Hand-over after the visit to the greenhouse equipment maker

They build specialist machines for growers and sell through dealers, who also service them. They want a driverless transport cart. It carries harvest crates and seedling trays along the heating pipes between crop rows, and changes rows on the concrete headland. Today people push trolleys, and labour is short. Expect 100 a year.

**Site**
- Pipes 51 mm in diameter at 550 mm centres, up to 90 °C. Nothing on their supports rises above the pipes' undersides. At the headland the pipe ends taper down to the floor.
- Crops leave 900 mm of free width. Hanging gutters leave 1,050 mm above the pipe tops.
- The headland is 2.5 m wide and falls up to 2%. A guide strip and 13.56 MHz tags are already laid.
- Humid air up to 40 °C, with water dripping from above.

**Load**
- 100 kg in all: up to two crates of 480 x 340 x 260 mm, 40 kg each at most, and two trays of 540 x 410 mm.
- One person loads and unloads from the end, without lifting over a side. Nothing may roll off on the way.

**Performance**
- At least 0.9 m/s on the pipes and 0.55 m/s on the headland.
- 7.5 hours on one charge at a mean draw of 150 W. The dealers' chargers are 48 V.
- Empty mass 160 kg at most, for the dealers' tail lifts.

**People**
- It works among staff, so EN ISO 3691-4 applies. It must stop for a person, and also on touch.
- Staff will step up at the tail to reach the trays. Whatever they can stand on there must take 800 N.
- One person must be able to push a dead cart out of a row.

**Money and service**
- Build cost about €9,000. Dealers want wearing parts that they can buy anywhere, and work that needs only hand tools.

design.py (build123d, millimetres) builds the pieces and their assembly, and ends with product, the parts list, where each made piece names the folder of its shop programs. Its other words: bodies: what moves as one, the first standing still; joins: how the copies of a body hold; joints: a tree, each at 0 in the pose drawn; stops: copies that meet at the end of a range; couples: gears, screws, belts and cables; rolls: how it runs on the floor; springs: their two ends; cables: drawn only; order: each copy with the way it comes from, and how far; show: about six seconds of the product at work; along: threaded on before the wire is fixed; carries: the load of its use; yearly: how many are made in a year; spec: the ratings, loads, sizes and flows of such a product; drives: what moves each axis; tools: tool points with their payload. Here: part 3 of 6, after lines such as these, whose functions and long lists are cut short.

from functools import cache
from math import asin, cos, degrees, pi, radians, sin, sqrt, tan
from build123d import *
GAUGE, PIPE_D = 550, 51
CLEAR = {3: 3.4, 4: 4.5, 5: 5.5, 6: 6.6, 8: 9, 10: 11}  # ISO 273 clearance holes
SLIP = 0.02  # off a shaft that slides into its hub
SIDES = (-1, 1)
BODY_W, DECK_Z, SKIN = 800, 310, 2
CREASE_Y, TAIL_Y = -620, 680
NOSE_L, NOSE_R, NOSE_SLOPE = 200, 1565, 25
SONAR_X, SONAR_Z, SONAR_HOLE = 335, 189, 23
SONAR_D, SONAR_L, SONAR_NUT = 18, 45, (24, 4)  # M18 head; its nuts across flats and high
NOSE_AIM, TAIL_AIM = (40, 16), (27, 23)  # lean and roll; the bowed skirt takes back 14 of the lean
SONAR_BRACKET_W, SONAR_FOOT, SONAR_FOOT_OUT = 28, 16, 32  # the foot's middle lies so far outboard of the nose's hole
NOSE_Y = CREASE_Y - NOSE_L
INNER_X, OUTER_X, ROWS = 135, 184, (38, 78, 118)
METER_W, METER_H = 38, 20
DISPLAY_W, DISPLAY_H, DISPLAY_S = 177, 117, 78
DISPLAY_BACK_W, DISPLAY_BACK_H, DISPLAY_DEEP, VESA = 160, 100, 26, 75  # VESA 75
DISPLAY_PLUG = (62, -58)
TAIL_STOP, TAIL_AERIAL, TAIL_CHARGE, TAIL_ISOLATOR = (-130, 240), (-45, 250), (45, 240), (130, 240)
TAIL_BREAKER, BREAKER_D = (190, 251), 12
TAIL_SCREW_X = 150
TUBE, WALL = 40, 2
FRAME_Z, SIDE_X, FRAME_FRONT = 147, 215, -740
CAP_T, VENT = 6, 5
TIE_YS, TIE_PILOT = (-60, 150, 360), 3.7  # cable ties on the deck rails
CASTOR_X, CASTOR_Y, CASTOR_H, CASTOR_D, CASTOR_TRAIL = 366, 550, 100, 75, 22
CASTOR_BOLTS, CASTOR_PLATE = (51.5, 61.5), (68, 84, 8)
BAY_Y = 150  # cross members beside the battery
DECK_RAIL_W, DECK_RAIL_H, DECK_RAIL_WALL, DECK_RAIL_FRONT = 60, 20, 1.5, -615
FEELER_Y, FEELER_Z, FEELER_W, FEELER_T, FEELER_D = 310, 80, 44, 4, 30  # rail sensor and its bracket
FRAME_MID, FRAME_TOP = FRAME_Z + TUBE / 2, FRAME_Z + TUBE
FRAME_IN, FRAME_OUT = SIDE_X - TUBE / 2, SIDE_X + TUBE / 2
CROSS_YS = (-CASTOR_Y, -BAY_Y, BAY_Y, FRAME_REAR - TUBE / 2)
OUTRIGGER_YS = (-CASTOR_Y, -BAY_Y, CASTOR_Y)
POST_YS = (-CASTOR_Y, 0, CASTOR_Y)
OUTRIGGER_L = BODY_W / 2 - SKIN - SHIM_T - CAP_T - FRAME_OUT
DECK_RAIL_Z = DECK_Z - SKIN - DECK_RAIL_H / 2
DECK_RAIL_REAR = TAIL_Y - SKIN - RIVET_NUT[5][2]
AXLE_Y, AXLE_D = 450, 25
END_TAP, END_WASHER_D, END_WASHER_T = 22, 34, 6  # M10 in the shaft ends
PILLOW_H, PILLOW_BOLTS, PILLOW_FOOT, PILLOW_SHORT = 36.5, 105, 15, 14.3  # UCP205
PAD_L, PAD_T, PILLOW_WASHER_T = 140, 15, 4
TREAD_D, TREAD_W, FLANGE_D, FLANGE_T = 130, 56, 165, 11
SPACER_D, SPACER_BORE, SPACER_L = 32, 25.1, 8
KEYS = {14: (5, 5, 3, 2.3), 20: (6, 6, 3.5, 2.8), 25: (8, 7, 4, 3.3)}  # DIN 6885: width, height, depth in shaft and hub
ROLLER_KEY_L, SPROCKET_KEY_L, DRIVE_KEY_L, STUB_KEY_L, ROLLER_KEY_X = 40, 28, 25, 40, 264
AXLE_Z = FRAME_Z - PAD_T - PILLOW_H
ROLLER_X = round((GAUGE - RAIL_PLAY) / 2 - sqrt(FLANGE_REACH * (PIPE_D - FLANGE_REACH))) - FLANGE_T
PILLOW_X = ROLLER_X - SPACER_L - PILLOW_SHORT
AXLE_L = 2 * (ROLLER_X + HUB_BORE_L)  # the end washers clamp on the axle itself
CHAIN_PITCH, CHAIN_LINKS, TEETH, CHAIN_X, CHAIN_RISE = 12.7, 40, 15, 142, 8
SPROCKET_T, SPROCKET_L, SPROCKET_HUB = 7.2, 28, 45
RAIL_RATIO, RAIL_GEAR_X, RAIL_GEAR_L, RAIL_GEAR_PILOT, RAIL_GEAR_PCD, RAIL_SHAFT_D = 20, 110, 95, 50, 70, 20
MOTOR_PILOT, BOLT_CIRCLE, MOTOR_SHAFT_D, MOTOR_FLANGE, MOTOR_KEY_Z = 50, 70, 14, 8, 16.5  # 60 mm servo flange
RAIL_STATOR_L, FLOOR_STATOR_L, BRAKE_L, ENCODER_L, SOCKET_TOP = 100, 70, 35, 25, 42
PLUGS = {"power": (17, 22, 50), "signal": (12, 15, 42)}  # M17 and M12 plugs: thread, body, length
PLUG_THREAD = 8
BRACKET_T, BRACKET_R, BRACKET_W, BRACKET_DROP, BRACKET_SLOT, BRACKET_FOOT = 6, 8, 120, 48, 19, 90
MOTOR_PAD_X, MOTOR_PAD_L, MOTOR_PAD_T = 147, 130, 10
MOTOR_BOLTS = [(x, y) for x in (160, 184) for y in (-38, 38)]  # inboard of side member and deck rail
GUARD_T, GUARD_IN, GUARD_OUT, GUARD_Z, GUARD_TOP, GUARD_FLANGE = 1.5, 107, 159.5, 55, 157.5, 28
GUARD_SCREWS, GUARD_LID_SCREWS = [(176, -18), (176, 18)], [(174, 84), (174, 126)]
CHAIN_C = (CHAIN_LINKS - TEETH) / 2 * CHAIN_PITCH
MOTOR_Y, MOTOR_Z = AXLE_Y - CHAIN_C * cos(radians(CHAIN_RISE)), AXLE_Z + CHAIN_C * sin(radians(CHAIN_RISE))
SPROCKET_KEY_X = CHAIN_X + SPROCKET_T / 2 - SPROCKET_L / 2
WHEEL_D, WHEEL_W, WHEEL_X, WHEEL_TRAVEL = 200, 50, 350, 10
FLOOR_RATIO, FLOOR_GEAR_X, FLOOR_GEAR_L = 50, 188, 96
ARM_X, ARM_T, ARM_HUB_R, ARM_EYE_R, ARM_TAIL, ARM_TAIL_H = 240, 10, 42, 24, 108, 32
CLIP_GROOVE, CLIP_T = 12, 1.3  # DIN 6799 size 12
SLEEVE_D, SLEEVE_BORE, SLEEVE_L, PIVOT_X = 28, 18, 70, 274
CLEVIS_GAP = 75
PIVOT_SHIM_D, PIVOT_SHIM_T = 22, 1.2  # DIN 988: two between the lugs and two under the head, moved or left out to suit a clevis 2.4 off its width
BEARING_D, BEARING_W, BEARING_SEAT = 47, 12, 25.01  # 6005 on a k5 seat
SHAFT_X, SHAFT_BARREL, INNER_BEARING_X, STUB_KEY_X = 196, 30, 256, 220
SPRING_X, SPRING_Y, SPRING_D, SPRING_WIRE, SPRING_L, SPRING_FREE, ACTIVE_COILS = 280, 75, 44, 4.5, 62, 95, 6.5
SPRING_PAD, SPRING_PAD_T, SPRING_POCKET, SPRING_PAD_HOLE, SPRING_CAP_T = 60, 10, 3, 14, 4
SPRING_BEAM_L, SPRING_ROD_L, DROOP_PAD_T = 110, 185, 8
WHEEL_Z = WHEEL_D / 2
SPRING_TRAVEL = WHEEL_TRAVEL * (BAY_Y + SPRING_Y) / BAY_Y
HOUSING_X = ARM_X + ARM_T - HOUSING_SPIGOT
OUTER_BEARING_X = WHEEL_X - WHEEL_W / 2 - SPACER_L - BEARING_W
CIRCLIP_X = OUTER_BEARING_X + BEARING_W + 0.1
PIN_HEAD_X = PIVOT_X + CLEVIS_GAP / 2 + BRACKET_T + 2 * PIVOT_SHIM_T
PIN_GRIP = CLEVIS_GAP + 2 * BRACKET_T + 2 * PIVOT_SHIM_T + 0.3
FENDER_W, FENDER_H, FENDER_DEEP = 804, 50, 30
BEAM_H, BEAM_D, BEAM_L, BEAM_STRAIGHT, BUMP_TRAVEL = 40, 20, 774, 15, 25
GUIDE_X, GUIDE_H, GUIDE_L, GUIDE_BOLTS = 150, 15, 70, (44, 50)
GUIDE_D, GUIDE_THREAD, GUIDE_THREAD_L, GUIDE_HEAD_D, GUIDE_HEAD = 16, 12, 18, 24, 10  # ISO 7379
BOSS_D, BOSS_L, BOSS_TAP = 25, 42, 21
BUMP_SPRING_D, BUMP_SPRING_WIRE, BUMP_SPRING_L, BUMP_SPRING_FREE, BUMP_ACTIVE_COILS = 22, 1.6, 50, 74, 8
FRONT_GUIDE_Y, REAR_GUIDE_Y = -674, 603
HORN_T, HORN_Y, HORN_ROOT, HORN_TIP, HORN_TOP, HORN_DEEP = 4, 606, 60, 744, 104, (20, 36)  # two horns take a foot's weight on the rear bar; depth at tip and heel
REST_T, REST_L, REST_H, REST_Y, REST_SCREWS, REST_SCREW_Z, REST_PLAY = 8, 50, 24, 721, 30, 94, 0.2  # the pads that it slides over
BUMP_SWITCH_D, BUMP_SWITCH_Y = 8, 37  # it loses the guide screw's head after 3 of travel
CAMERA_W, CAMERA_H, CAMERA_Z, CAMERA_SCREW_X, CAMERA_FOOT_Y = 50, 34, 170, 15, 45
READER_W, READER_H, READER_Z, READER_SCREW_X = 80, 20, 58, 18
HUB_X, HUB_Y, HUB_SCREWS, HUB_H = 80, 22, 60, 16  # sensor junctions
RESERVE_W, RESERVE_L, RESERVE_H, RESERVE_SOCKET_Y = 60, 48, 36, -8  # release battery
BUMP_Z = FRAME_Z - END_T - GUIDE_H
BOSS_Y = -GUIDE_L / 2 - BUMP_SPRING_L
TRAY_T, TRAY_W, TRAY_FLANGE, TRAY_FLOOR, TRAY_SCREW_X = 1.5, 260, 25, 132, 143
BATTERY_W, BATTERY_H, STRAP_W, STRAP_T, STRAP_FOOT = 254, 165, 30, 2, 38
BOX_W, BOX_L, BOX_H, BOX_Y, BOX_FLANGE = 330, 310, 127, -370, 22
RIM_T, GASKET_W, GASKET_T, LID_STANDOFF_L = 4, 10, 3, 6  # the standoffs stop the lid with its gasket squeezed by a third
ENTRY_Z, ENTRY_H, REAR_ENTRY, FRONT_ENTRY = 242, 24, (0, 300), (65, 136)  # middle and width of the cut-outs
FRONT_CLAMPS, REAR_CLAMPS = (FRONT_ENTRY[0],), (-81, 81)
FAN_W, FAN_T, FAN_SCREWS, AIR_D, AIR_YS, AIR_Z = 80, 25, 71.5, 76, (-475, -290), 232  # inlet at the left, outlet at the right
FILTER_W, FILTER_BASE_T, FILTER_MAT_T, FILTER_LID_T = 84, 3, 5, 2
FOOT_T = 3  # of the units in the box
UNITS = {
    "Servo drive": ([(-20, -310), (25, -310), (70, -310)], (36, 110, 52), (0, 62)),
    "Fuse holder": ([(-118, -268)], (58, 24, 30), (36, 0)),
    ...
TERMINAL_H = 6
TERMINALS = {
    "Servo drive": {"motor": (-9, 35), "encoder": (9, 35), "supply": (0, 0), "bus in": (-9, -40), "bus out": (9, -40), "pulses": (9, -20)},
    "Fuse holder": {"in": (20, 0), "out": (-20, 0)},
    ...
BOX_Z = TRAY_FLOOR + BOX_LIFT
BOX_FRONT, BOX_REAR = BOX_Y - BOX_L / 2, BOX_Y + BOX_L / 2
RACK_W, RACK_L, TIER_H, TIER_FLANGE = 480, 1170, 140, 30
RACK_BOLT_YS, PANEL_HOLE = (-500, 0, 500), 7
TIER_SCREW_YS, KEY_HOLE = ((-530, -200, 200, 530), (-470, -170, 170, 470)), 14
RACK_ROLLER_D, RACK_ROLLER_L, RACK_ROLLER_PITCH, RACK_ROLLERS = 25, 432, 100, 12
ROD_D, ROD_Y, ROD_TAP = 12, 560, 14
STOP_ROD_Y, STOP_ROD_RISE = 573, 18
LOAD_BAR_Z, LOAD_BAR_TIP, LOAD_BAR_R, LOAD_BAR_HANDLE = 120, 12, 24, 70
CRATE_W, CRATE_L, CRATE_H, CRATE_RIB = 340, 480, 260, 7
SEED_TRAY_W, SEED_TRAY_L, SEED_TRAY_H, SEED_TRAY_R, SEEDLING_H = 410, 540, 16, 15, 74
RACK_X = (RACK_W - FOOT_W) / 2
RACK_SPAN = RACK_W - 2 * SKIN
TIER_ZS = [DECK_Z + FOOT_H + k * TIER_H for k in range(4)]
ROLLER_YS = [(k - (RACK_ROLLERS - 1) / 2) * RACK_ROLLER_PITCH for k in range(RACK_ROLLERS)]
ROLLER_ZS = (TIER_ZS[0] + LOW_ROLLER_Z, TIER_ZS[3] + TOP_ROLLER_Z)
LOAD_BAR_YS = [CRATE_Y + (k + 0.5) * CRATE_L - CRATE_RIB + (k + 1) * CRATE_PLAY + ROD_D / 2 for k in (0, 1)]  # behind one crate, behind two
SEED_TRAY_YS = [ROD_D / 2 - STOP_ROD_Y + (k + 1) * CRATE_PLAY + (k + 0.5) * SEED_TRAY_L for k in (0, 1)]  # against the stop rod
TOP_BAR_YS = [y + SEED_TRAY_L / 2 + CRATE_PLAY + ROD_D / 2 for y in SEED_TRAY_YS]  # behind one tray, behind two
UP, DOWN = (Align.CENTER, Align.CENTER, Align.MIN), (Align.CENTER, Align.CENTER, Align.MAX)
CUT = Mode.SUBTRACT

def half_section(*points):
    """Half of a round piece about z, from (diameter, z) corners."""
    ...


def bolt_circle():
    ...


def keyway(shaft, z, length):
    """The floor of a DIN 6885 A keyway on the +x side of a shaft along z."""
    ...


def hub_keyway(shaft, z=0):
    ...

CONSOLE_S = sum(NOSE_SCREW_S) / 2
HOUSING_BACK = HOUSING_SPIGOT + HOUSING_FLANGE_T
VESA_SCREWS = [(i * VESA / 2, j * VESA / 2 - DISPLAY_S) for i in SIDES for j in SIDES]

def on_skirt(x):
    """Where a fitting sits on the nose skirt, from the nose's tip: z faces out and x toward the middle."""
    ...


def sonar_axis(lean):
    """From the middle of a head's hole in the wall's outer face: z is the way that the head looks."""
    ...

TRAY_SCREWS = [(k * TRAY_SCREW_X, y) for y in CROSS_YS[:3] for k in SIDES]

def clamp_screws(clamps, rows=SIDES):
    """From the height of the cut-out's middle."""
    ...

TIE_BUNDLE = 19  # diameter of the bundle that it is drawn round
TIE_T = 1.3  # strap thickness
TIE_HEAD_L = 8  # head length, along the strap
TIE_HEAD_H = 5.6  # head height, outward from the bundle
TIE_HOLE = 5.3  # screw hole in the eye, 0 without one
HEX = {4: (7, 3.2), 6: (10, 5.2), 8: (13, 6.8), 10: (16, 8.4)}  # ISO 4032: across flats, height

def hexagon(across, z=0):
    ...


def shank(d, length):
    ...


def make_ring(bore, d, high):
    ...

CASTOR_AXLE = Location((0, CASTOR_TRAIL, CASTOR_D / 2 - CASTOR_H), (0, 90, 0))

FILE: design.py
@cache
def make_castor_wheel():
    with BuildPart() as wheel:
        Cylinder(CASTOR_D / 2, 25)
        fillet(wheel.edges().filter_by(GeomType.CIRCLE), 4)
        with Locations((0, 0, 12.5), (0, 0, -12.5)):
            Cylinder(25, 12, mode=CUT)
        Cylinder(9, 31.6)
        Hole(8.2 / 2)
    return wheel.part


@cache
def make_pillow_housing():
    """UCP205 about its shaft's axis, z; the foot is toward +y."""
    with BuildPart() as housing:
        with BuildSketch(Plane.XZ.offset(-PILLOW_H)):
            RectangleRounded(140, 38, 11)
            with GridLocations(PILLOW_BOLTS, 0, 2, 1):
                SlotOverall(18, 13, mode=CUT)
        extrude(amount=PILLOW_FOOT)
        with BuildSketch():
            Circle(34.5)
            Polygon((34.5, 0), (38, 29), (-38, 29), (-34.5, 0), align=None)
        extrude(amount=11.5, both=True)
        with Locations(Rot(0, 0, 40) * Rot(90, 0, 0)):  # grease nipple
            Cylinder(3, 41, align=UP)
        Cylinder(26, 17, mode=CUT)
        Hole(24)
    return housing.part


@cache
def make_pillow_insert():
    with BuildPart() as ring:
        Cylinder(26, 17)
        Hole(33.8 / 2)
    return ring.part


GRUBS = [Pos(0, 0, -14.8) * Rot(0, 0, turn) * Rot(0, 90, 0) * Pos(0, 0, (AXLE_D - SLIP) / 2) for turn in (-30, -150)]  # where their tips bear


@cache
def make_pillow_ring():
    """The long end, with its two grub screws, is toward -z."""
    with BuildPart() as ring:
        with Locations((0, 0, PILLOW_SHORT)):
            Cylinder(33.7 / 2, 34.1, align=DOWN)
        Hole(AXLE_D / 2)
        with Locations(*GRUBS):
            Cylinder(6 / 2, 12, mode=CUT)
    return ring.part


SPROCKET_R = CHAIN_PITCH / 2 / sin(pi / TEETH)


@cache
def make_sprocket(bore):
    """The teeth are centred on z = 0, with a gap and the keyway at +x."""
    half, tip = SPROCKET_T / 2, 66
    with BuildPart() as sprocket:
        revolve(half_section((bore, -half), (tip - 12, -half), (tip, 1.6 - half), (tip, half - 1.6), (tip - 12, half), (SPROCKET_HUB, half), (SPROCKET_HUB, SPROCKET_L - half), (bore, SPROCKET_L - half)))
        with BuildSketch(Plane.XY.offset(-half)):
            with PolarLocations(SPROCKET_R, TEETH):
                Circle(4.3)
                Polygon((-1.7, -3.95), (4, -6.4), (4, 6.4), (-1.7, 3.95), align=None)
        extrude(amount=SPROCKET_T, mode=CUT)
        extrude(hub_keyway(bore, -half), SPROCKET_L, mode=CUT)
        with Locations(Location((0, 0, SPROCKET_L / 2), (0, 90, 0))):
            Cylinder(6 / 2, SPROCKET_HUB, align=UP, mode=CUT)
    return sprocket.part


@cache
def make_chain():
    """A closed loop round the origin and round x = CHAIN_C."""
    run, wrap, pins = CHAIN_C / CHAIN_PITCH, TEETH / 2, []
    for s in range(CHAIN_LINKS // 2):
        pins.append(Vector(s * CHAIN_PITCH, SPROCKET_R) if s < run else Vector(CHAIN_C, 0) + Vector(0, SPROCKET_R).rotate(Axis.Z, (run - s) * 180 / wrap))
    pins += [Vector(CHAIN_C, 0) - p for p in pins]
    links = [Plane((p + q) / 2, x_dir=q - p, z_dir=(0, 0, 1)) for p, q in zip(pins, pins[1:] + pins[:1])]
    with BuildPart() as chain:
        for first, z in ((0, 4.75), (1, 6.5)):
            with BuildSketch(*[link.offset(k * z) for link in links[first::2] for k in SIDES]):
                SlotCenterToCenter(CHAIN_PITCH, 11.8)
            extrude(amount=0.8, both=True)
        with Locations(*pins):
            Cylinder(8.51 / 2, 8)
            Cylinder(4.45 / 2, 17)
    return chain.part


@cache
def make_motor_stator(length):
    """A 60 mm servo motor's face is z = 0, its shaft points to +z and its sockets to +y."""
    with BuildPart() as stator:
        with BuildSketch():
            RectangleRounded(60, 60, 5)
        extrude(amount=-MOTOR_FLANGE)
        with bolt_circle():
            Hole(CLEAR[5] / 2)
        Cylinder(MOTOR_PILOT / 2, 3, align=UP)
        Cylinder(29, length, align=DOWN)
        with Locations((0, 0, -MOTOR_FLANGE)):
            Cylinder(15, length - 2 * MOTOR_FLANGE, align=DOWN, mode=CUT)
        Hole((MOTOR_SHAFT_D + 0.1) / 2)
    return stator.part


def brake_socket(length):
    return Vector(0, SOCKET_TOP, -length - 19)


def encoder_socket(length):
    return Vector(0, SOCKET_TOP, -length - BRAKE_L - 12)


def motor_can(top, length, room, socket, plug, closed):
    with BuildPart() as can:
        with Locations((0, 0, top)):
            Cylinder(28.5, length, align=DOWN)
        with Locations(Location(socket, (90, 0, 0))):
            Cylinder(PLUGS[plug][0] / 2, SOCKET_TOP - 20, align=UP)
        with Locations((0, 0, top)):
            Cylinder(room / 2, 12, align=DOWN, mode=CUT)
            Cylinder((MOTOR_SHAFT_D + 0.1) / 2, length - closed, align=DOWN, mode=CUT)
    return can.part


@cache
def make_motor_brake(length):
    return motor_can(-length, BRAKE_L, 46, brake_socket(length), "power", 0)


@cache
def make_motor_encoder(length):
    return motor_can(-length - BRAKE_L, ENCODER_L, 36, encoder_socket(length), "signal", 13)


@cache
def make_motor_plug(kind):
    """Its coupling nut screws onto a socket that ends at z = 0."""
    socket, d, length = PLUGS[kind]
    end = length - PLUG_THREAD
    with BuildPart() as plug:
        revolve(half_section((0, 0), (socket, 0), (socket, -PLUG_THREAD), (d, -PLUG_THREAD), (d, 6), (d - 2, 6), (d - 2, end - 12), (d - 7, end), (0, end)))
    return plug.part


@cache
def make_motor_rotor(length):
    """Shaft, magnets, brake disc and encoder disc."""
    with BuildPart() as rotor:
        for d, top, high in ((MOTOR_SHAFT_D, 30, length + BRAKE_L + 38), (29, -MOTOR_FLANGE - 0.2, length - 2 * MOTOR_FLANGE - 0.4), (44, -length - 7.8, 4), (32, -length - BRAKE_L - 5, 1.5)):
            with Locations((0, 0, top)):
                Cylinder(d / 2, high, align=DOWN)
        extrude(keyway(MOTOR_SHAFT_D, MOTOR_KEY_Z, DRIVE_KEY_L), MOTOR_SHAFT_D, mode=CUT)
    return rotor.part


def motor_adapter(plane):
    """The gearbox's square input flange, with the motor's face on the plane."""
    with BuildPart() as adapter:
        with BuildSketch(plane):
            RectangleRounded(62, 62, 5)
        extrude(amount=20)
        with Locations(plane):
            Cylinder(MOTOR_PILOT / 2, 3.2, align=UP, mode=CUT)
            with bolt_circle():
                Cylinder(5 / 2, 12, align=UP, mode=CUT)
    return adapter.part


def input_hub(play=0):
    """The outside of a gearbox's input hub, with its bearing, from the motor's face."""
    return [(30 + play, 20 - play), (38 + play, 20 - play), (38 + play, 28 + play), (30 + play, 28 + play), (30 + play, 34 + play)]


@cache
def make_gear_input(length):
    """Keyed hub and sun gear's shaft, from the motor's face."""
    with BuildPart() as hub:
        revolve(half_section((MOTOR_SHAFT_D, 4), (30, 4), *input_hub(), (14, 34), (14, length), (0, length), (0, 31), (MOTOR_SHAFT_D, 31)))
        extrude(hub_keyway(MOTOR_SHAFT_D), 31, mode=CUT)
    return hub.part


@cache
def make_rail_gear_case():
    """The output face is z = 0."""
    room = [(d, z - RAIL_GEAR_L) for d, z in [(30.1, 0), *input_hub(0.1)][::-1]]
    with BuildPart() as case:
        add(motor_adapter(Plane.XY.offset(-RAIL_GEAR_L)))
        Cylinder(40, RAIL_GEAR_L - 20, align=DOWN)
        Cylinder(RAIL_GEAR_PILOT / 2, 3, align=UP)
        with PolarLocations(RAIL_GEAR_PCD / 2, 4, start_angle=45):
            Cylinder(6 / 2, 13, align=DOWN, mode=CUT)
        revolve(half_section((0, 3), (RAIL_SHAFT_D + 0.1, 3), (RAIL_SHAFT_D + 0.1, -19.8), (64, -19.8), (64, 34.1 - RAIL_GEAR_L), *room, (0, -RAIL_GEAR_L)), mode=CUT)
    return case.part


@cache
def make_rail_gear_output():
    with BuildPart() as output:
        revolve(half_section((0, 38), (RAIL_SHAFT_D - 2, 38), (RAIL_SHAFT_D, 37), (RAIL_SHAFT_D, -20), (60, -20), (60, -60), (15, -60), (15, -44), (0, -44)))
        extrude(keyway(RAIL_SHAFT_D, SPROCKET_KEY_X - RAIL_GEAR_X, SPROCKET_KEY_L), RAIL_SHAFT_D, mode=CUT)
    return output.part


FLOOR_GEAR_FACE = ARM_X - FLOOR_GEAR_X
FLOOR_GEAR_INPUT = Plane((-FLOOR_GEAR_L, 0, 0), z_dir=(1, 0, 0))


@cache
def make_floor_gear_case():
    """About the crossing of its axes: the output runs along z, the motor lies toward -x."""
    with BuildPart() as case:
        add(motor_adapter(FLOOR_GEAR_INPUT))
        Box(62, 62, 62)
        with Locations(FLOOR_GEAR_INPUT.offset(20)):
            Cylinder(30, FLOOR_GEAR_L - 40, align=UP)
        Cylinder(28, FLOOR_GEAR_FACE, align=UP)
        with BuildSketch(Plane.XY.offset(FLOOR_GEAR_FACE)):
            RectangleRounded(62, 62, 5)
            with bolt_circle():
                Circle(5 / 2, mode=CUT)
        extrude(amount=-8)
        Cylinder(MOTOR_PILOT / 2, FLOOR_GEAR_FACE + 3, align=UP)
        revolve(half_section((0, -26), (25.1, -26), (25.1, -15.2), (50, -15.2), (50, 20), (25.1, 20), (25.1, FLOOR_GEAR_FACE + 3), (0, FLOOR_GEAR_FACE + 3)), mode=CUT)
        room = half_section((0, 0), (30.1, 0), *input_hub(0.1), (14.1, 34.1), (14.1, FLOOR_GEAR_L), (0, FLOOR_GEAR_L))
        revolve(FLOOR_GEAR_INPUT.location * room, Axis.X, mode=CUT)
    return case.part


@cache
def make_floor_gear_output():
    """A hollow shaft with its crown wheel."""
    end = FLOOR_GEAR_FACE + 3
    with BuildPart() as output:
        revolve(half_section((0, -25.8), (25, -25.8), (25, -15), (48, -15), (48, -7.5), (25, -7.5), (25, end), (MOTOR_SHAFT_D, end), (MOTOR_SHAFT_D, 5), (0, 5)))
        extrude(hub_keyway(MOTOR_SHAFT_D, 5), end, mode=CUT)
    return output.part


@cache
def make_wheel_centre():
    rim, half = WHEEL_D - 24, WHEEL_W / 2
    side = [(AXLE_D, half), (50, half), (54, 5), (rim - 16, 5), (rim - 12, half), (rim, half)]
    with BuildPart() as centre:
        revolve(half_section(*side, *[(d, -z) for d, z in side[::-1]]))
        extrude(hub_keyway(AXLE_D, -half), WHEEL_W, mode=CUT)
        with PolarLocations(54, 6, start_angle=30):
            Hole(15)
    return centre.part


@cache
def make_wheel_tread():
    with BuildPart() as tread:
        Cylinder(WHEEL_D / 2, WHEEL_W)
        fillet(tread.edges().filter_by(GeomType.CIRCLE), 5)
        Hole(WHEEL_D / 2 - 12)
    return tread.part


@cache
def make_guide_screw():
    length = BUMP_SPRING_L + GUIDE_L
    top = length + GUIDE_HEAD
    with BuildPart() as screw:
        revolve(half_section(*shank(GUIDE_THREAD, GUIDE_THREAD_L), (GUIDE_D - SLIP, 0), (GUIDE_D - SLIP, length), (GUIDE_HEAD_D, length), (GUIDE_HEAD_D, top), (0, top)))
        chamfer(screw.edges().group_by(Axis.Z)[-1], 1)
        extrude(hexagon(GUIDE_D / 2, top), -6.6, mode=CUT)
    return screw.part


def fender_section(plane, wall=0):
    """A hollow D with its back at x = 0, or the hollow itself."""
    with BuildSketch(plane) as section:
        with Locations((-wall, 0)):
            Rectangle(FENDER_DEEP - 2 * wall, FENDER_H - 2 * wall, align=(Align.MAX, Align.CENTER))
        fillet(section.vertices().group_by(Axis.X)[0], 16 - wall)
    return section.sketch


@cache
def make_front_fender():
    middle = Axis((0, NOSE_R, 0), (0, 0, 1))
    with BuildPart() as fender:
        for wall, mode in ((0, Mode.ADD), (4, CUT)):  # its ends are capped
            half = degrees(asin((FENDER_W / 2 - wall) / (NOSE_R + FENDER_DEEP / 2)))
            revolve(fender_section(Plane.YZ, wall).rotate(middle, -half), middle, 2 * half, mode=mode)
    return fender.part


@cache
def make_rear_fender():
    with BuildPart() as fender:
        for wall, mode in ((0, Mode.ADD), (4, CUT)):
            extrude(fender_section(Plane.YZ, wall), FENDER_W / 2 - wall, both=True, mode=mode)
    return fender.part


# ---------------------------------------------------------------- Bought electrics; panel fittings seat on z = 0

SOCKET_DEEP, METER_DEEP, ISOLATOR_STUD_X = 35, 20, 12
AERIAL_DEEP, CHARGE_DEEP, ISOLATOR_DEEP, BARREL_L = 18, 45, 55, 13
BREAKER_DEEP, BREAKER_NECK, BREAKER_STUD_Z = 48, 8, 11
FEELER_L, FEELER_FACE, BUMP_SWITCH_L, BUMP_SWITCH_FACE = 70, 45, 40, BUMP_Z + GUIDE_HEAD_D / 2 + 1


@cache
def make_fitting(head, high, d, deep, pocket=0, pocket_deep=0):
    """A head with a threaded barrel behind it, and a pocket for what moves in it."""
    with BuildPart() as fitting:
        Cylinder(head / 2, high, align=UP)
        chamfer(fitting.edges().group_by(Axis.Z)[-1], min(high / 3, 3))
        Cylinder(d / 2, deep, align=DOWN)
        if pocket:
            with Locations((0, 0, high)):
                Cylinder(pocket / 2, pocket_deep, align=DOWN, mode=CUT)
    return fitting.part


@cache
def make_ultrasonic_head():
    """Its face is z = 0. It is turned until its beam's wide side lies level."""
    with BuildPart() as head:
        Cylinder(SONAR_D / 2, SONAR_L, align=DOWN)
        chamfer(head.edges().filter_by(GeomType.CIRCLE), 0.5)
        Cylinder(7, 0.5, align=DOWN, mode=CUT)
    return head.part


@cache
def make_breaker_body():
    with BuildPart() as body:
        with Locations((0, 0, -SKIN)):
            Box(22, 40, BREAKER_DEEP - SKIN - 10, align=DOWN)
            Cylinder(BREAKER_D / 2, SKIN + BREAKER_NECK, align=UP)
        Cylinder(3.5, BREAKER_NECK + 5, align=UP)
        with Locations(*[(0, k * BREAKER_STUD_Z, -BREAKER_DEEP) for k in SIDES]):
            Cylinder(5, 10, align=UP)
    return body.part


@cache
def make_breaker_boot():
    """A nut with a rubber cap over the button."""
    with BuildPart() as boot:
        Cylinder(8, BREAKER_NECK + 10, align=UP)
        fillet(boot.edges().group_by(Axis.Z)[-1], 4)
        extrude(hexagon(17), 5)
        Cylinder(BREAKER_D / 2, BREAKER_NECK + 7, align=UP, mode=CUT)
    return boot.part


@cache
def make_isolator_body():
    with BuildPart() as body:
        add(make_fitting(60, 9, 22, BARREL_L, 23, 7))
        with Locations((11.5, 0)):  # lug that sits in the hole's notch
            Box(2.4, 3, 0.8 * SKIN, align=DOWN)
    return body.part


@cache
def make_isolator_contacts():
    with BuildPart() as contacts:
        with Locations((0, 0, -BARREL_L)):
            Box(52, 36, ISOLATOR_DEEP - BARREL_L - 8, align=DOWN)
            add(make_ring(22, 29, 5))  # a collar that screws onto the barrel
        with Locations(*[(k * ISOLATOR_STUD_X, 0, -ISOLATOR_DEEP) for k in SIDES]):
            Cylinder(7, 8, align=UP)
    return contacts.part


@cache
def make_isolator_knob():
    with BuildPart() as knob:
        with Locations((0, 0, 2)):
            Cylinder(11.4, 8, align=UP)
        with BuildSketch(Plane.XZ):
            with Locations((0, 19)):
                RectangleRounded(50, 19, 5)
        extrude(amount=6, both=True)
    return knob.part


@cache
def make_service_socket():
    with BuildPart() as socket:
        add(make_fitting(32, 4, 22, SOCKET_DEEP))
        with Locations((0, 0, 4)):  # finger grip in the rubber cap
            Box(14, 5, 3, mode=CUT)
    return socket.part


@cache
def make_voltmeter():
    with BuildPart() as meter:
        Box(METER_W + 4, METER_H + 4, 3, align=UP)
        Box(METER_W, METER_H, METER_DEEP, align=DOWN)
        with BuildSketch(Plane.XZ):  # spring catches
            Polygon((METER_W / 2, -SKIN), (METER_W / 2, -9), (METER_W / 2 + 0.7, -SKIN), align=None)
            mirror(about=Plane.YZ)
        extrude(amount=4, both=True)
        with Locations((0, 0, 3)):
            Box(30, 12, 1, align=DOWN, mode=CUT)
    return meter.part


@cache
def make_window(w, h):
    with BuildPart() as window:
        Box(w, h, 0.8, align=UP)
    return window.part


@cache
def make_display():
    with BuildPart() as display:
        with BuildSketch():
            RectangleRounded(DISPLAY_W, DISPLAY_H, 3)
        extrude(amount=4)
        with BuildSketch():
            RectangleRounded(DISPLAY_BACK_W, DISPLAY_BACK_H, 2)
        extrude(amount=-DISPLAY_DEEP)
        with Locations((0, 2, 4)):
            Box(155, 88, 1.5, align=DOWN, mode=CUT)
        with Locations((0, 0, -DISPLAY_DEEP)):
            with GridLocations(VESA, VESA, 2, 2):
                Cylinder(4 / 2, 8, align=UP, mode=CUT)
            with Locations((DISPLAY_PLUG[0], DISPLAY_PLUG[1] + DISPLAY_S)):
                Cylinder(6, 6, align=DOWN)
    return display.part


PANEL_HUB_Z, PANEL_HUB_T, PANEL_HUB_L, PORT_H = -DISPLAY_DEEP - SKIN, 14, 100, 4
PANEL_PORT_X = {INNER_X: 26, OUTER_X: 12}
PANEL_PLUG_X, PLUG_L = 30, 8
MAIN_PLUG_S, MAIN_THREAD, MAIN_PLUG_D, MAIN_PLUG_DROP, MAIN_PLUG_ARM = 58, 16, 20, 32, 35  # the cover's angled plug


@cache
def make_panel_junction():
    """Gathers the leads of the controls and the ultrasonic heads into one plug; it is drawn in the nose panel's coordinates."""
    with BuildPart() as hub:
        with Locations((0, -DISPLAY_S, PANEL_HUB_Z)):
            Box(92, PANEL_HUB_L, PANEL_HUB_T, align=DOWN)
        with Locations(*VESA_SCREWS):
            Hole(CLEAR[4] / 2)
        with Locations(*[(k * x, -s, PANEL_HUB_Z - PANEL_HUB_T) for k in SIDES for x in PANEL_PORT_X.values() for s in ROWS]):
            Cylinder(4.5, PORT_H, align=DOWN)
        with Locations(*[Location((k * PANEL_PLUG_X, -PANEL_HUB_L / 2 - DISPLAY_S, PANEL_HUB_Z - PANEL_HUB_T / 2), (90, 0, 0)) for k in SIDES]):
            Cylinder(6, 2 * PLUG_L)
        with Locations((0, -MAIN_PLUG_S, PANEL_HUB_Z - PANEL_HUB_T)):
            Cylinder(MAIN_THREAD / 2, PLUG_L, align=DOWN)
    return hub.part

@cache
def make_cover_plug():
    """Hangs under z = 0, ahead of the deck's cross rail; its lead leaves toward +x."""
    with BuildPart() as plug:
        Cylinder(MAIN_PLUG_D / 2, MAIN_PLUG_DROP + MAIN_PLUG_D / 2, align=DOWN)
        chamfer(plug.edges().group_by(Axis.Z)[0], 2)
        with Locations(Location((0, 0, -MAIN_PLUG_DROP), (0, 90, 0))):
            Cylinder(MAIN_PLUG_D / 2 - 3, MAIN_PLUG_ARM, align=UP)
        Cylinder(MAIN_THREAD / 2, PLUG_L, align=DOWN, mode=CUT)
    return plug.part


HUB_L, HUB_PORTS = HUB_SCREWS + 12, (16, 16)


@cache
def make_sensor_junction():
    with BuildPart() as hub:
        Box(34, HUB_L, HUB_H, align=UP)
        with GridLocations(0, HUB_SCREWS, 1, 2):
            Hole(CLEAR[4] / 2)
        with Locations((0, 0, HUB_H)):
            with GridLocations(*HUB_PORTS, 2, 4):
                Cylinder(5, PORT_H, align=UP)
        with Locations(Location((0, HUB_L / 2, HUB_H / 2), (-90, 0, 0))):
            Cylinder(6, PLUG_L, align=UP)
    return hub.part


@cache
def make_release_battery():
    with BuildPart() as battery:
        Box(RESERVE_W, RESERVE_L, RESERVE_H, align=UP)
        fillet(battery.edges().filter_by(Axis.Z), 4)
        Box(RESERVE_W / 2, HUB_L, FOOT_T, align=UP)
        with GridLocations(0, HUB_SCREWS, 1, 2):
            Hole(CLEAR[4] / 2)
        with Locations((0, RESERVE_SOCKET_Y, RESERVE_H)):
            Cylinder(5, PORT_H, align=UP)
    return battery.part


@cache
def make_proximity_switch(d, length):
    with BuildPart() as switch:
        Cylinder(d / 2, length, align=UP)
        chamfer(switch.edges().filter_by(GeomType.CIRCLE), 0.5)
    return switch.part


@cache
def make_camera():
    with BuildPart() as camera:
        Box(CAMERA_W, CAMERA_W, CAMERA_H)
        chamfer(camera.edges().filter_by(Axis.Z), 2)
        revolve(half_section((0, 0), (44, 0), (44, -42), (24, -42), (24, -48), (18, -48), (16, -46), (0, -46)))  # ring light and lens
        with Locations(*[Location((k * CAMERA_SCREW_X, CAMERA_W / 2, 0), (90, 0, 0)) for k in SIDES]):
            Cylinder(4 / 2, 8, align=UP, mode=CUT)
        with Locations(Location((CAMERA_W / 2, 0, 0), (0, 90, 0))):
            Cylinder(6, PLUG_L, align=UP)
    return camera.part


@cache
def make_tag_reader():
    with BuildPart() as reader:
        with BuildSketch():
            RectangleRounded(READER_W, READER_W, 8)
        extrude(amount=-READER_H)
        with GridLocations(2 * READER_SCREW_X, 0, 2, 1):
            Cylinder(4 / 2, 8, align=DOWN, mode=CUT)
        with Locations(Location((0, READER_W / 2, -READER_H / 2), (-90, 0, 0))):
            Cylinder(6, PLUG_L, align=UP)
    return reader.part


BATTERY_POSTS = {"plus": (-98, -1), "minus": (-72, -1), "charge": (-51, 1)}  # x and which face
BATTERY_POST_L = 14


@cache
def make_battery():
    with BuildPart() as battery:
        Box(BATTERY_W, BATTERY_W, BATTERY_H, align=UP)
        fillet(battery.edges().filter_by(Axis.Z), 8)
        chamfer(battery.faces().filter_by(Axis.Z).edges(), 3)
        with Locations(*[(k * 90, 0, BATTERY_H) for k in SIDES]):  # hand grips
            Box(30, 100, 22, align=DOWN, mode=CUT)
        with Locations(*[Location((x, k * BATTERY_W / 2, ENTRY_Z - TRAY_FLOOR), (90, 0, 0)) for x, k in BATTERY_POSTS.values()]):
            Cylinder(9, 2 * BATTERY_POST_L)
    return battery.part


@cache
def make_unit(name):
    """A cased unit with two feet, and its terminals on top."""
    _, (w, l, h), (dx, dy) = UNITS[name]
    with BuildPart() as unit:
        Box(w, l, h, align=UP)
        chamfer(unit.edges().group_by(Axis.Z)[-1], 1)
        Box(2 * dx + 10 if dx else w, 2 * dy + 10 if dy else l, FOOT_T, align=UP)
        with Locations((dx, dy), (-dx, -dy)):
            Hole(CLEAR[4] / 2)
        with Locations(*[(x, y, h - 1) for x, y in TERMINALS[name].values()]):
            Box(9, 10, TERMINAL_H + 1, align=UP)
        if name in ("Servo drive", "Computer"):  # cooling ribs
            with Locations((0, 0, h / 2)):
                with GridLocations(w, 10, 2, 10):
                    Box(5, 5, h - 14, mode=CUT)
    return unit.part


@cache
def make_fan_frame():
    """It blows along z."""
    with BuildPart() as frame:
        with BuildSketch():
            RectangleRounded(FAN_W, FAN_W, 4)
            Circle(AIR_D / 2 + 0.5, mode=CUT)
            with GridLocations(FAN_SCREWS, FAN_SCREWS, 2, 2):
                Circle(4 / 2, mode=CUT)
        extrude(amount=FAN_T)
        with BuildSketch(Plane.XY.offset(FAN_T - 3)):
            Circle(17)
            Rectangle(FAN_W - 2, 4)
            Rectangle(4, FAN_W - 2)
        extrude(amount=3)
    return frame.part


@cache
def make_fan_rotor():
    with BuildPart() as rotor:
        with Locations((0, 0, FAN_T / 2)):
            Cylinder(17, FAN_T - 6)
            with PolarLocations(26, 7):
                Box(22, 1.2, 17, rotation=(40, 0, 0))
    return rotor.part


@cache
def make_filter_base():
    """A finger guard that backs the mat."""
    with BuildPart() as base:
        with BuildSketch():
            RectangleRounded(FILTER_W, FILTER_W, 4)
            for r in (AIR_D / 2, 29, 20, 11):
                Circle(r, mode=CUT)
                Circle(r - 7.5)
                Circle(r - 9, mode=CUT)
            Rectangle(FILTER_W, 2)
            Rectangle(2, FILTER_W)
            with GridLocations(FAN_SCREWS, FAN_SCREWS, 2, 2):
                Circle(CLEAR[4] / 2, mode=CUT)
        extrude(amount=FILTER_BASE_T)
    return base.part


@cache
def make_filter_mat():
    with BuildPart() as mat:
        Cylinder(FILTER_W / 2 - 1, FILTER_MAT_T, align=UP)
    return mat.part


@cache
def make_filter_lid():
    room = FILTER_BASE_T + FILTER_MAT_T
    with BuildPart() as lid:
        for wall, high, mode in ((1, room + FILTER_LID_T, Mode.ADD), (0, room, CUT)):
            with BuildSketch():
                RectangleRounded(FILTER_W + 2 * wall, FILTER_W + 2 * wall, 4 + wall)
            extrude(amount=high, mode=mode)
        with Locations((0, 0, room)):
            with GridLocations(AIR_D / 2, 9.5, 2, 8):
                Box(AIR_D / 2 - 2, 7.5, FILTER_LID_T, align=UP, mode=CUT)
    return lid.part


# ---------------------------------------------------------------- Rack rollers, and the load


@cache
def make_roller_spindle():
    with BuildPart() as spindle:
        Cylinder(8 / 2, RACK_SPAN)
        with Locations(*[(0, 0, k * (RACK_ROLLER_L / 2 + 1.3)) for k in SIDES]):  # retaining rings
            Cylinder(6, 2)
        with Locations((0, 0, RACK_SPAN / 2), Location((0, 0, -RACK_SPAN / 2), (180, 0, 0))):
            Cylinder(5 / 2, 12, align=DOWN, mode=CUT)
    return spindle.part


@cache
def make_rack_roller():
    half = RACK_ROLLER_L / 2
    end = [(RACK_ROLLER_D - 3, half - 12), (8.1, half - 12), (8.1, half), (RACK_ROLLER_D - 2, half), (RACK_ROLLER_D, half - 1)]
    with BuildPart() as roller:
        revolve(half_section(*end, *[(d, -z) for d, z in end[::-1]]))
    return roller.part


@cache
def make_crate():
    wall, slot_rows, grip_z = 2.5, (30, 62, 99, 134, 180, 216), 216
    w, l = CRATE_W - 2 * CRATE_RIB, CRATE_L - 2 * CRATE_RIB
    slots = []
    for plane, pitch, half in ((Plane.XZ, 18.5, l / 2), (Plane.YZ, 30, w / 2)):
        xs = [(k - 6.5) * pitch for k in range(14)]
        slots += [plane.location * Pos(x, z, k * half) for k in SIDES for x in xs for z in slot_rows if z < 160 or abs(x) > 55]
    with BuildPart() as crate:
        with BuildSketch():
            RectangleRounded(w, l, 12)
        extrude(amount=CRATE_H)
        with BuildSketch(*[Plane.XY.offset(z) for z in (10, 80, 155, 236, CRATE_H - 3)]):
            RectangleRounded(CRATE_W, CRATE_L, 12 + CRATE_RIB)
        extrude(amount=3)
        with BuildSketch(Plane.XY.offset(4)):
            RectangleRounded(w - 2 * wall, l - 2 * wall, 12 - wall)
        extrude(amount=CRATE_H, mode=CUT)
        for plane in (Plane.XZ, Plane.YZ):  # hand grips
            with BuildSketch(plane):
                with Locations((0, grip_z)):
                    SlotOverall(96, 28)
            extrude(amount=CRATE_L / 2, both=True, mode=CUT)
        with Locations(*slots):
            Box(9, 25, 3 * wall, mode=CUT)
    return crate.part


SEED_BED = (SEED_TRAY_W - 12, SEED_TRAY_L - 12)


@cache
def make_seed_tray():
    with BuildPart() as tray:
        with BuildSketch():
            RectangleRounded(SEED_TRAY_W, SEED_TRAY_L, SEED_TRAY_R)
        extrude(amount=SEED_TRAY_H)
        with Locations((0, 0, 2)):
            Box(*SEED_BED, SEED_TRAY_H, align=UP, mode=CUT)
    return tray.part


@cache
def make_seedlings():
    columns, rows, bed = 16, 22, SEED_TRAY_H + 8
    w, l = SEED_BED
    shoots = []
    for lean, high in ((2, SEEDLING_H), (8, SEEDLING_H - 8), (11, SEEDLING_H - 18)):
        with BuildPart() as shoot:
            with BuildSketch(Plane.XY.offset(bed)):
                RegularPolygon(12, 3)
            loft([shoot.pending_faces[0], Vertex(lean, 0, high)])
        shoots.append(shoot.part)
    with BuildPart() as seedlings:
        with Locations((0, 0, 2)):
            Box(w, l, bed - 2, align=UP)
        spots = GridLocations(w / columns, l / rows, columns, rows).local_locations
        add([spot * Rot(0, 0, 137 * k) * shoots[k * k % 7 % 3] for k, spot in enumerate(spots)])
    return seedlings.part


# ---------------------------------------------------------------- Places. Pairs run left, right; sets of four front pair, rear pair

OVER = Rot(180, 0, 0)
ALONG_X = Plane.YZ.location
OUTWARD = [Rot(0, 180, 0) * ALONG_X, ALONG_X]  # z points out to the left, to the right
HANDS = [Rot(0, 0, 180), Location()]  # x points out to the left, to the right
HUBS = [Pos(0, 0, WHEEL_Z) * out for out in OUTWARD]
PIVOTS = [hub * Pos(-BAY_Y, 0) for hub in HUBS]
SPRINGS = [Pos(k * SPRING_X, SPRING_Y, WHEEL_Z) for k in SIDES]
CASTORS = [Pos(i * CASTOR_X, j * CASTOR_Y, CASTOR_H) for j in SIDES for i in SIDES]
PADS = [Pos(i * SIDE_X, j * AXLE_Y, FRAME_Z) for j in SIDES for i in SIDES]
PILLOWS = [Pos(i * PILLOW_X, j * AXLE_Y, AXLE_Z) * hand * ALONG_X for j in SIDES for i, hand in zip(SIDES, HANDS)]
ENDS = [Pos(0, FRONT_GUIDE_Y, FRAME_Z), Pos(0, REAR_GUIDE_Y, FRAME_Z) * Rot(0, 0, 180)]
GUIDES = [end * Pos(k * GUIDE_X, BOSS_Y, BUMP_Z - FRAME_Z) * Rot(-90, 0, 0) * hand for end in ENDS for k, hand in zip(SIDES, HANDS)]
BARS = [Pos(0, NOSE_Y, BUMP_Z), ENDS[1] * Pos(0, BOSS_Y - BOSS_L - BEAM_D, BUMP_Z - FRAME_Z)]
CHAIN = Plane((CHAIN_X, AXLE_Y, AXLE_Z), x_dir=(0, MOTOR_Y - AXLE_Y, MOTOR_Z - AXLE_Z), z_dir=(-1, 0, 0)).location
AXLE_SPROCKET, MOTOR_SPROCKET = CHAIN * Rot(0, 0, 90), CHAIN * Pos(CHAIN_C, 0) * Rot(0, 0, 90 - 180 / TEETH)
AXLES = [Pos(0, -AXLE_Y, AXLE_Z) * OUTWARD[0], AXLE_SPROCKET * Pos(0, 0, CHAIN_X)]
AXLE_ENDS = [axle * turn for axle in AXLES for turn in (Location(), OVER)]
RAIL_GEAR = Pos(RAIL_GEAR_X, MOTOR_Y, MOTOR_Z) * ALONG_X
RAIL_OUTPUT = MOTOR_SPROCKET * Pos(0, 0, CHAIN_X - RAIL_GEAR_X) * OVER
RAIL_MOTOR = RAIL_GEAR * Pos(0, 0, -RAIL_GEAR_L)
FLOOR_MOTORS = [Plane((k * FLOOR_GEAR_X, -FLOOR_GEAR_L, WHEEL_Z), x_dir=(0, 0, -k), z_dir=(0, 1, 0)).location for k in SIDES]  # their sockets face inward
MOTORS = [*[(place, FLOOR_STATOR_L) for place in FLOOR_MOTORS], (RAIL_MOTOR, RAIL_STATOR_L)]
PANEL = Pos(0, CREASE_Y, DECK_Z) * Rot(NOSE_SLOPE, 0, 0)
TAIL = Plane((0, TAIL_Y, 0), x_dir=(-1, 0, 0), z_dir=(0, 1, 0)).location
BOX = Pos(0, BOX_Y, BOX_Z)
FAN = Pos(SKIN - BOX_W / 2, AIR_YS[0], AIR_Z) * ALONG_X
FILTERS = [Pos(k * BOX_W / 2, y, AIR_Z) * out for k, y, out in zip(SIDES, AIR_YS, OUTWARD)]
ENTRIES = [Pos(0, y, ENTRY_Z) * Plane.XZ.location * turn for y, turn in ((BOX_FRONT + SKIN, OVER), (BOX_REAR - SKIN, Location()))]  # z points into the box
STOPS = [PANEL * Pos(-OUTER_X, -ROWS[0]), TAIL * Pos(TAIL_STOP)]
KEY_SWITCHES, SELECTORS = ([PANEL * Pos(-x, -s) * Rot(0, 0, -90) for s in ROWS[1:]] for x in (OUTER_X, INNER_X))
BUTTONS = [PANEL * Pos(OUTER_X, -s) for s in ROWS[:2]]
SOCKETS = [PANEL * Pos(x, -s) for x, s in ((INNER_X, ROWS[1]), (INNER_X, ROWS[2]), (OUTER_X, ROWS[2]))]
SKIRT_CURVE = Pos(0, 0, -NOSE_R) * Rot(0, -degrees(SONAR_FOOT_OUT / NOSE_R), 0) * Pos(SONAR_FOOT_OUT, 0, NOSE_R - 0.05)  # a flat foot lies on it, outboard of the hole
NOSE_SEATS = [Pos(0, NOSE_Y) * on_skirt(k * SONAR_X) * SKIRT_CURVE * Rot(0, 0, -k * NOSE_AIM[1]) for k in SIDES]
TAIL_SEATS = [TAIL * Pos(-k * SONAR_X, SONAR_Z) * hand * Rot(0, 0, k * TAIL_AIM[1]) for k, hand in zip(SIDES, HANDS)]
SONARS = [seat * sonar_axis(lean) for seats, (lean, _) in ((NOSE_SEATS, NOSE_AIM), (TAIL_SEATS, TAIL_AIM)) for seat in seats]
ISOLATOR, CHARGE, AERIAL, BREAKER = ([TAIL * Pos(spot)] for spot in (TAIL_ISOLATOR, TAIL_CHARGE, TAIL_AERIAL, TAIL_BREAKER))
JUNCTIONS = [end * Pos(-k * HUB_X, HUB_Y) for k, end in zip(SIDES, ENDS)]
RESERVE = ENDS[0] * Pos(-HUB_X, HUB_Y)
FEELERS = [Pos(k * GAUGE / 2, FEELER_Y, FEELER_Z) * Rot(0, 0, 90) for k in SIDES]
BUMP_SWITCHES = [end * Pos(k * GUIDE_X, BUMP_SWITCH_Y) for end in ENDS for k in SIDES]
CAMERA = ENDS[1] * Pos(0, 0, CAMERA_Z - FRAME_Z)
READER = ENDS[0] * Pos(0, 0, READER_Z + READER_H - FRAME_Z)
TIERS = [[Pos(k * RACK_W / 2, 0, z) * hand for k, hand in zip(SIDES, HANDS)] for z in TIER_ZS]
RACK_BOLTS = [Pos(k * RACK_X, y) for k in SIDES for y in RACK_BOLT_YS]
RACK_ROLLS = [Pos(0, y, z) for z in ROLLER_ZS for y in ROLLER_YS]
TIE_RODS = [Pos(0, -ROD_Y, z + TIER_H / 2) for z in TIER_ZS[1:3]]
STOP_RODS = [Pos(0, -STOP_ROD_Y, ROLLER_ZS[1] + STOP_ROD_RISE)]
LOAD_BARS = [Pos(0, LOAD_BAR_YS[0], TIER_ZS[0] + LOAD_BAR_Z), Pos(0, TOP_BAR_YS[1], ROLLER_ZS[1] + STOP_ROD_RISE)]
TIES = [Pos(k * (RACK_X - DECK_RAIL_W / 2), y, DECK_RAIL_Z) * hand for k, hand in zip(SIDES, HANDS[::-1]) for y in TIE_YS]
TIE_LOOPS = [tie * Pos((TIE_BUNDLE + TIE_T + TIE_HEAD_L) / 2, 0, -TIE_HOLE - TIE_HEAD_H - TIE_BUNDLE / 2) * Rot(180, 0, 0) for tie in TIES]
SEED_TRAYS = [Pos(0, y, ROLLER_ZS[1] + RACK_ROLLER_D / 2) for y in SEED_TRAY_YS]


def up(places, z, then=Location()):
    """The places moved along their own z."""
    return [place * Pos(0, 0, z) * then for place in places]


def on(places, spots, z=0, then=Location()):
    return [place * Pos(x, y, z) * then for place in places for x, y in spots]


def grid(w, l):
    return [(i * w / 2, j * l / 2) for i in SIDES for j in SIDES]


def square(circle):
    return grid(circle / sqrt(2), circle / sqrt(2))


def pair(x, y=0):
    return [(-x, y), (x, y)]


def in_keyway(shaft, z):
    return Plane((shaft / 2 - KEYS[shaft][2], 0, z), x_dir=(0, 0, 1), z_dir=(1, 0, 0)).location


def across(places):
    """On both outer faces of the rack."""
    return [place * out * Pos(0, 0, RACK_W / 2) for out in OUTWARD for place in places]


def behind(places):
    """A fitting's nut."""
    return up(places, -SKIN, OVER)


HERE = [Location()]
ROD_TOP = FRAME_TOP + TUBE + HEX[10][1] + 2.6 - WHEEL_Z
DROOP_Z = SPRING_POCKET - SPRING_PAD_T - SPRING_TRAVEL - DROOP_PAD_T
END_SEATS = up(AXLE_ENDS, AXLE_L / 2) + up(HUBS, WHEEL_X + WHEEL_W / 2)
CAPS = [Pos(0, y, FRAME_MID) * out * Pos(0, 0, FRAME_OUT + OUTRIGGER_L) for out in OUTWARD for y in OUTRIGGER_YS]
BEAMS = [Pos(0, SPRING_Y, FRAME_TOP + TUBE / 2) * out for out in OUTWARD]
TAIL_CAPS = on([TAIL], pair(SIDE_X, FRAME_MID), -SKIN - CAP_T)
PILLOW_SEATS = on(PADS, [(0, k * PILLOW_BOLTS / 2) for k in SIDES], -PAD_T - PILLOW_FOOT, OVER)
MOTOR_SEATS = on([Pos(0, MOTOR_Y)], MOTOR_BOLTS, FRAME_TOP + MOTOR_PAD_T + BRACKET_T)
TIER_SEATS = [Pos(k * RACK_X, y, z) for n, z in enumerate(TIER_ZS[1:]) for k in SIDES for y in TIER_SCREW_YS[n % 2]]
SHIMS = [cap * Pos(0, 0, CAP_T) * HANDS[k // len(OUTRIGGER_YS)] for k, cap in enumerate(CAPS)]
HUB_FEET = [(0, k * HUB_SCREWS / 2) for k in SIDES]
PIVOT_SHIM_XS = (PIVOT_X - CLEVIS_GAP / 2, PIVOT_X + CLEVIS_GAP / 2 - PIVOT_SHIM_T, PIN_HEAD_X - 2 * PIVOT_SHIM_T, PIN_HEAD_X - PIVOT_SHIM_T)
REST_X = FRAME_OUT + HORN_T + REST_T / 2
CLAMP_SEATS = on(ENTRIES[:1], clamp_screws(FRONT_CLAMPS)) + on(ENTRIES[1:], clamp_screws(REAR_CLAMPS))
CLAMP_LIFT = LID_STANDOFF_L - SKIN

AT = {
    "Side member": [Pos(k * SIDE_X, FRAME_FRONT, FRAME_MID) * Rot(-90, 0, 0) for k in SIDES],
    "Cross member": [Pos(0, y, FRAME_MID) for y in CROSS_YS],
    "Outrigger": [Pos(k * FRAME_OUT, y, FRAME_MID) * hand * ALONG_X * Rot(0, 0, 90) for k, hand in zip(SIDES, HANDS) for y in OUTRIGGER_YS],
    "End cap": CAPS + TAIL_CAPS,
    "Spring beam": [Pos(k * FRAME_IN, SPRING_Y, FRAME_TOP + TUBE / 2) * hand for k, hand in zip(SIDES, HANDS)],
    "Beam sleeve": up(SPRINGS, FRAME_TOP - WHEEL_Z),
    "Deck post": [Pos(k * SIDE_X, y, FRAME_TOP) for k in SIDES for y in POST_YS],
    "Deck rail": [Pos(k * RACK_X, 0, DECK_RAIL_Z) for k in SIDES],
    "Rack bush": up(RACK_BOLTS, DECK_Z - SKIN),
    "Deck cross rail": [Pos(0, y, DECK_RAIL_Z) for y in (DECK_RAIL_FRONT + DECK_RAIL_W / 2, DECK_RAIL_REAR - DECK_RAIL_W / 2)],
    "Bearing pad": PADS,
    "Castor leg": up(CASTORS, CASTOR_PLATE[2]),
    "Castor plate": CASTORS,
    "End plate": ENDS,
    "Pivot clevis": [Pos(k * PIVOT_X, -BAY_Y, WHEEL_Z) for k in SIDES],
    "Console bracket": [PANEL * Pos(k * FRAME_OUT, -CONSOLE_S, -SKIN) * hand for k, hand in zip(SIDES, HANDS)],
    "Sensor bracket": [Pos(k * FRAME_OUT, FEELER_Y, FEELER_Z) * hand for k, hand in zip(SIDES, HANDS)],
    "Tail horn": [Pos(k * (FRAME_OUT + HORN_T / 2), 0) * ALONG_X for k in SIDES],
    "Motor pad": [Pos(0, MOTOR_Y, FRAME_TOP)],
    "Tube plug": [Pos(k * SIDE_X, FRAME_FRONT, FRAME_MID) * Rot(90, 0, 0) for k in SIDES] + up(BEAMS, FRAME_IN + SPRING_BEAM_L) + up(BEAMS, FRAME_IN, OVER),
    "Strap rivet nut": [Pos(0, k * BAY_Y, FRAME_TOP) for k in SIDES],
    "Tray rivet nut": on(HERE, TRAY_SCREWS, FRAME_Z, OVER),
    "Tail rivet nut": on([TAIL], pair(TAIL_SCREW_X, DECK_RAIL_Z), DECK_RAIL_REAR - TAIL_Y),
    "Castor top": CASTORS,
    "Castor fork": CASTORS,
    "Castor wheel": [castor * CASTOR_AXLE for castor in CASTORS],
    "Castor screw": on(CASTORS, grid(*CASTOR_BOLTS), -2.5, OVER),
    "Idle axle": AXLES[:1],
    "Drive axle": AXLES[1:],
    "Pillow block": PILLOWS,
    "Pillow insert": PILLOWS,
    "Pillow ring": PILLOWS,
    "Pillow grub screw": up([pillow * grub for pillow in PILLOWS for grub in GRUBS], 5),
    "Pillow washer": PILLOW_SEATS,
    "Pillow bolt": up(PILLOW_SEATS, PILLOW_WASHER_T),
    "Hub spacer": up(AXLE_ENDS, ROLLER_X - SPACER_L) + up(HUBS, OUTER_BEARING_X + BEARING_W),
    "Hub key": up(AXLE_ENDS, 0, in_keyway(AXLE_D, ROLLER_KEY_X)) + up(HUBS, 0, in_keyway(AXLE_D, WHEEL_X)),
    "Idle roller": up(AXLE_ENDS[:2], ROLLER_X),
    "Roller hub": up(AXLE_ENDS[2:], ROLLER_X),
    "Roller tyre": up(AXLE_ENDS[2:], ROLLER_X + FLANGE_T),
    "End washer": END_SEATS,
    "End screw": up(END_SEATS, END_WASHER_T),
    "Axle sprocket": [AXLE_SPROCKET],
    "Axle sprocket key": [AXLES[1] * in_keyway(AXLE_D, -SPROCKET_KEY_X)],
    "Motor sprocket": [MOTOR_SPROCKET],
    "Motor sprocket key": [RAIL_OUTPUT * in_keyway(RAIL_SHAFT_D, SPROCKET_KEY_X - RAIL_GEAR_X)],
    "Sprocket set screw": [place * Pos(d / 2 - KEYS[d][2] + KEYS[d][1] + 8, 0, SPROCKET_L / 2) * Rot(0, 90, 0) for place, d in ((AXLE_SPROCKET, AXLE_D), (MOTOR_SPROCKET, RAIL_SHAFT_D))],
    "Chain": [CHAIN],
    "Motor bracket": [Pos(RAIL_GEAR_X, MOTOR_Y, MOTOR_Z)],
    "Bracket washer": MOTOR_SEATS,
    "Bracket bolt": up(MOTOR_SEATS, 1.6),
    "Rail gear case": [RAIL_GEAR],
    "Rail gear output": [RAIL_OUTPUT],
    "Rail gear input": [RAIL_MOTOR],
    "Rail gear screw": on([RAIL_GEAR], square(RAIL_GEAR_PCD), BRACKET_T),
    **{f"Rail motor {part}": [RAIL_MOTOR] for part in ("stator", "rotor", "brake", "encoder")},
    "Motor screw": on(FLOOR_MOTORS + [RAIL_MOTOR], square(BOLT_CIRCLE), -MOTOR_FLANGE, OVER),
    "Power plug": [motor * Pos(brake_socket(length)) * Rot(-90, 0, 0) for motor, length in MOTORS],
    "Encoder plug": [motor * Pos(encoder_socket(length)) * Rot(-90, 0, 0) for motor, length in MOTORS],
    "Chain guard": [Pos(0, MOTOR_Y)],
    "Guard screw": on([Pos(0, MOTOR_Y)], GUARD_SCREWS, FRAME_TOP - GUARD_T, OVER),
    "Chain lid": [Pos(0, MOTOR_Y)],
    "Guard clinch nut": on([Pos(0, MOTOR_Y)], GUARD_LID_SCREWS, GUARD_TOP - GUARD_T, OVER),
    "Chain lid screw": on([Pos(0, MOTOR_Y)], GUARD_LID_SCREWS, GUARD_TOP + GUARD_T),
    "Arm plate": up(HUBS, ARM_X),
    "Pivot sleeve": up(PIVOTS, PIVOT_X - SLEEVE_L / 2),
    "Pivot bush": [pivot * Pos(0, 0, PIVOT_X) * turn * Pos(0, 0, SLEEVE_L / 2) for pivot in PIVOTS for turn in (OVER, Location())],
    "Pivot shim": [pivot * Pos(0, 0, x) for x in PIVOT_SHIM_XS for pivot in PIVOTS],
    "Pivot pin": up(PIVOTS, PIN_HEAD_X),
    "Pin clip": [pivot * Pos(0, 0, PIN_HEAD_X - PIN_GRIP - CLIP_T) * Rot(0, 0, 90 * k) for k, pivot in zip(SIDES, PIVOTS)],
    "Spring pad": SPRINGS,
    "Hub housing": up(HUBS, HOUSING_X),
    "Housing screw": on(HUBS, square(BOLT_CIRCLE), HOUSING_X + HOUSING_BACK),
    **{f"Hub bearing {ring}": [hub * Pos(0, 0, x) for hub in HUBS for x in (INNER_BEARING_X, OUTER_BEARING_X)] for ring in ("inner", "outer")},
    "Hub circlip": up(HUBS, CIRCLIP_X),
    "Wheel shaft": HUBS,
    "Stub key": up(HUBS, 0, in_keyway(MOTOR_SHAFT_D, STUB_KEY_X)),
    "Motor key": up(FLOOR_MOTORS + [RAIL_MOTOR], 0, in_keyway(MOTOR_SHAFT_D, MOTOR_KEY_Z)),
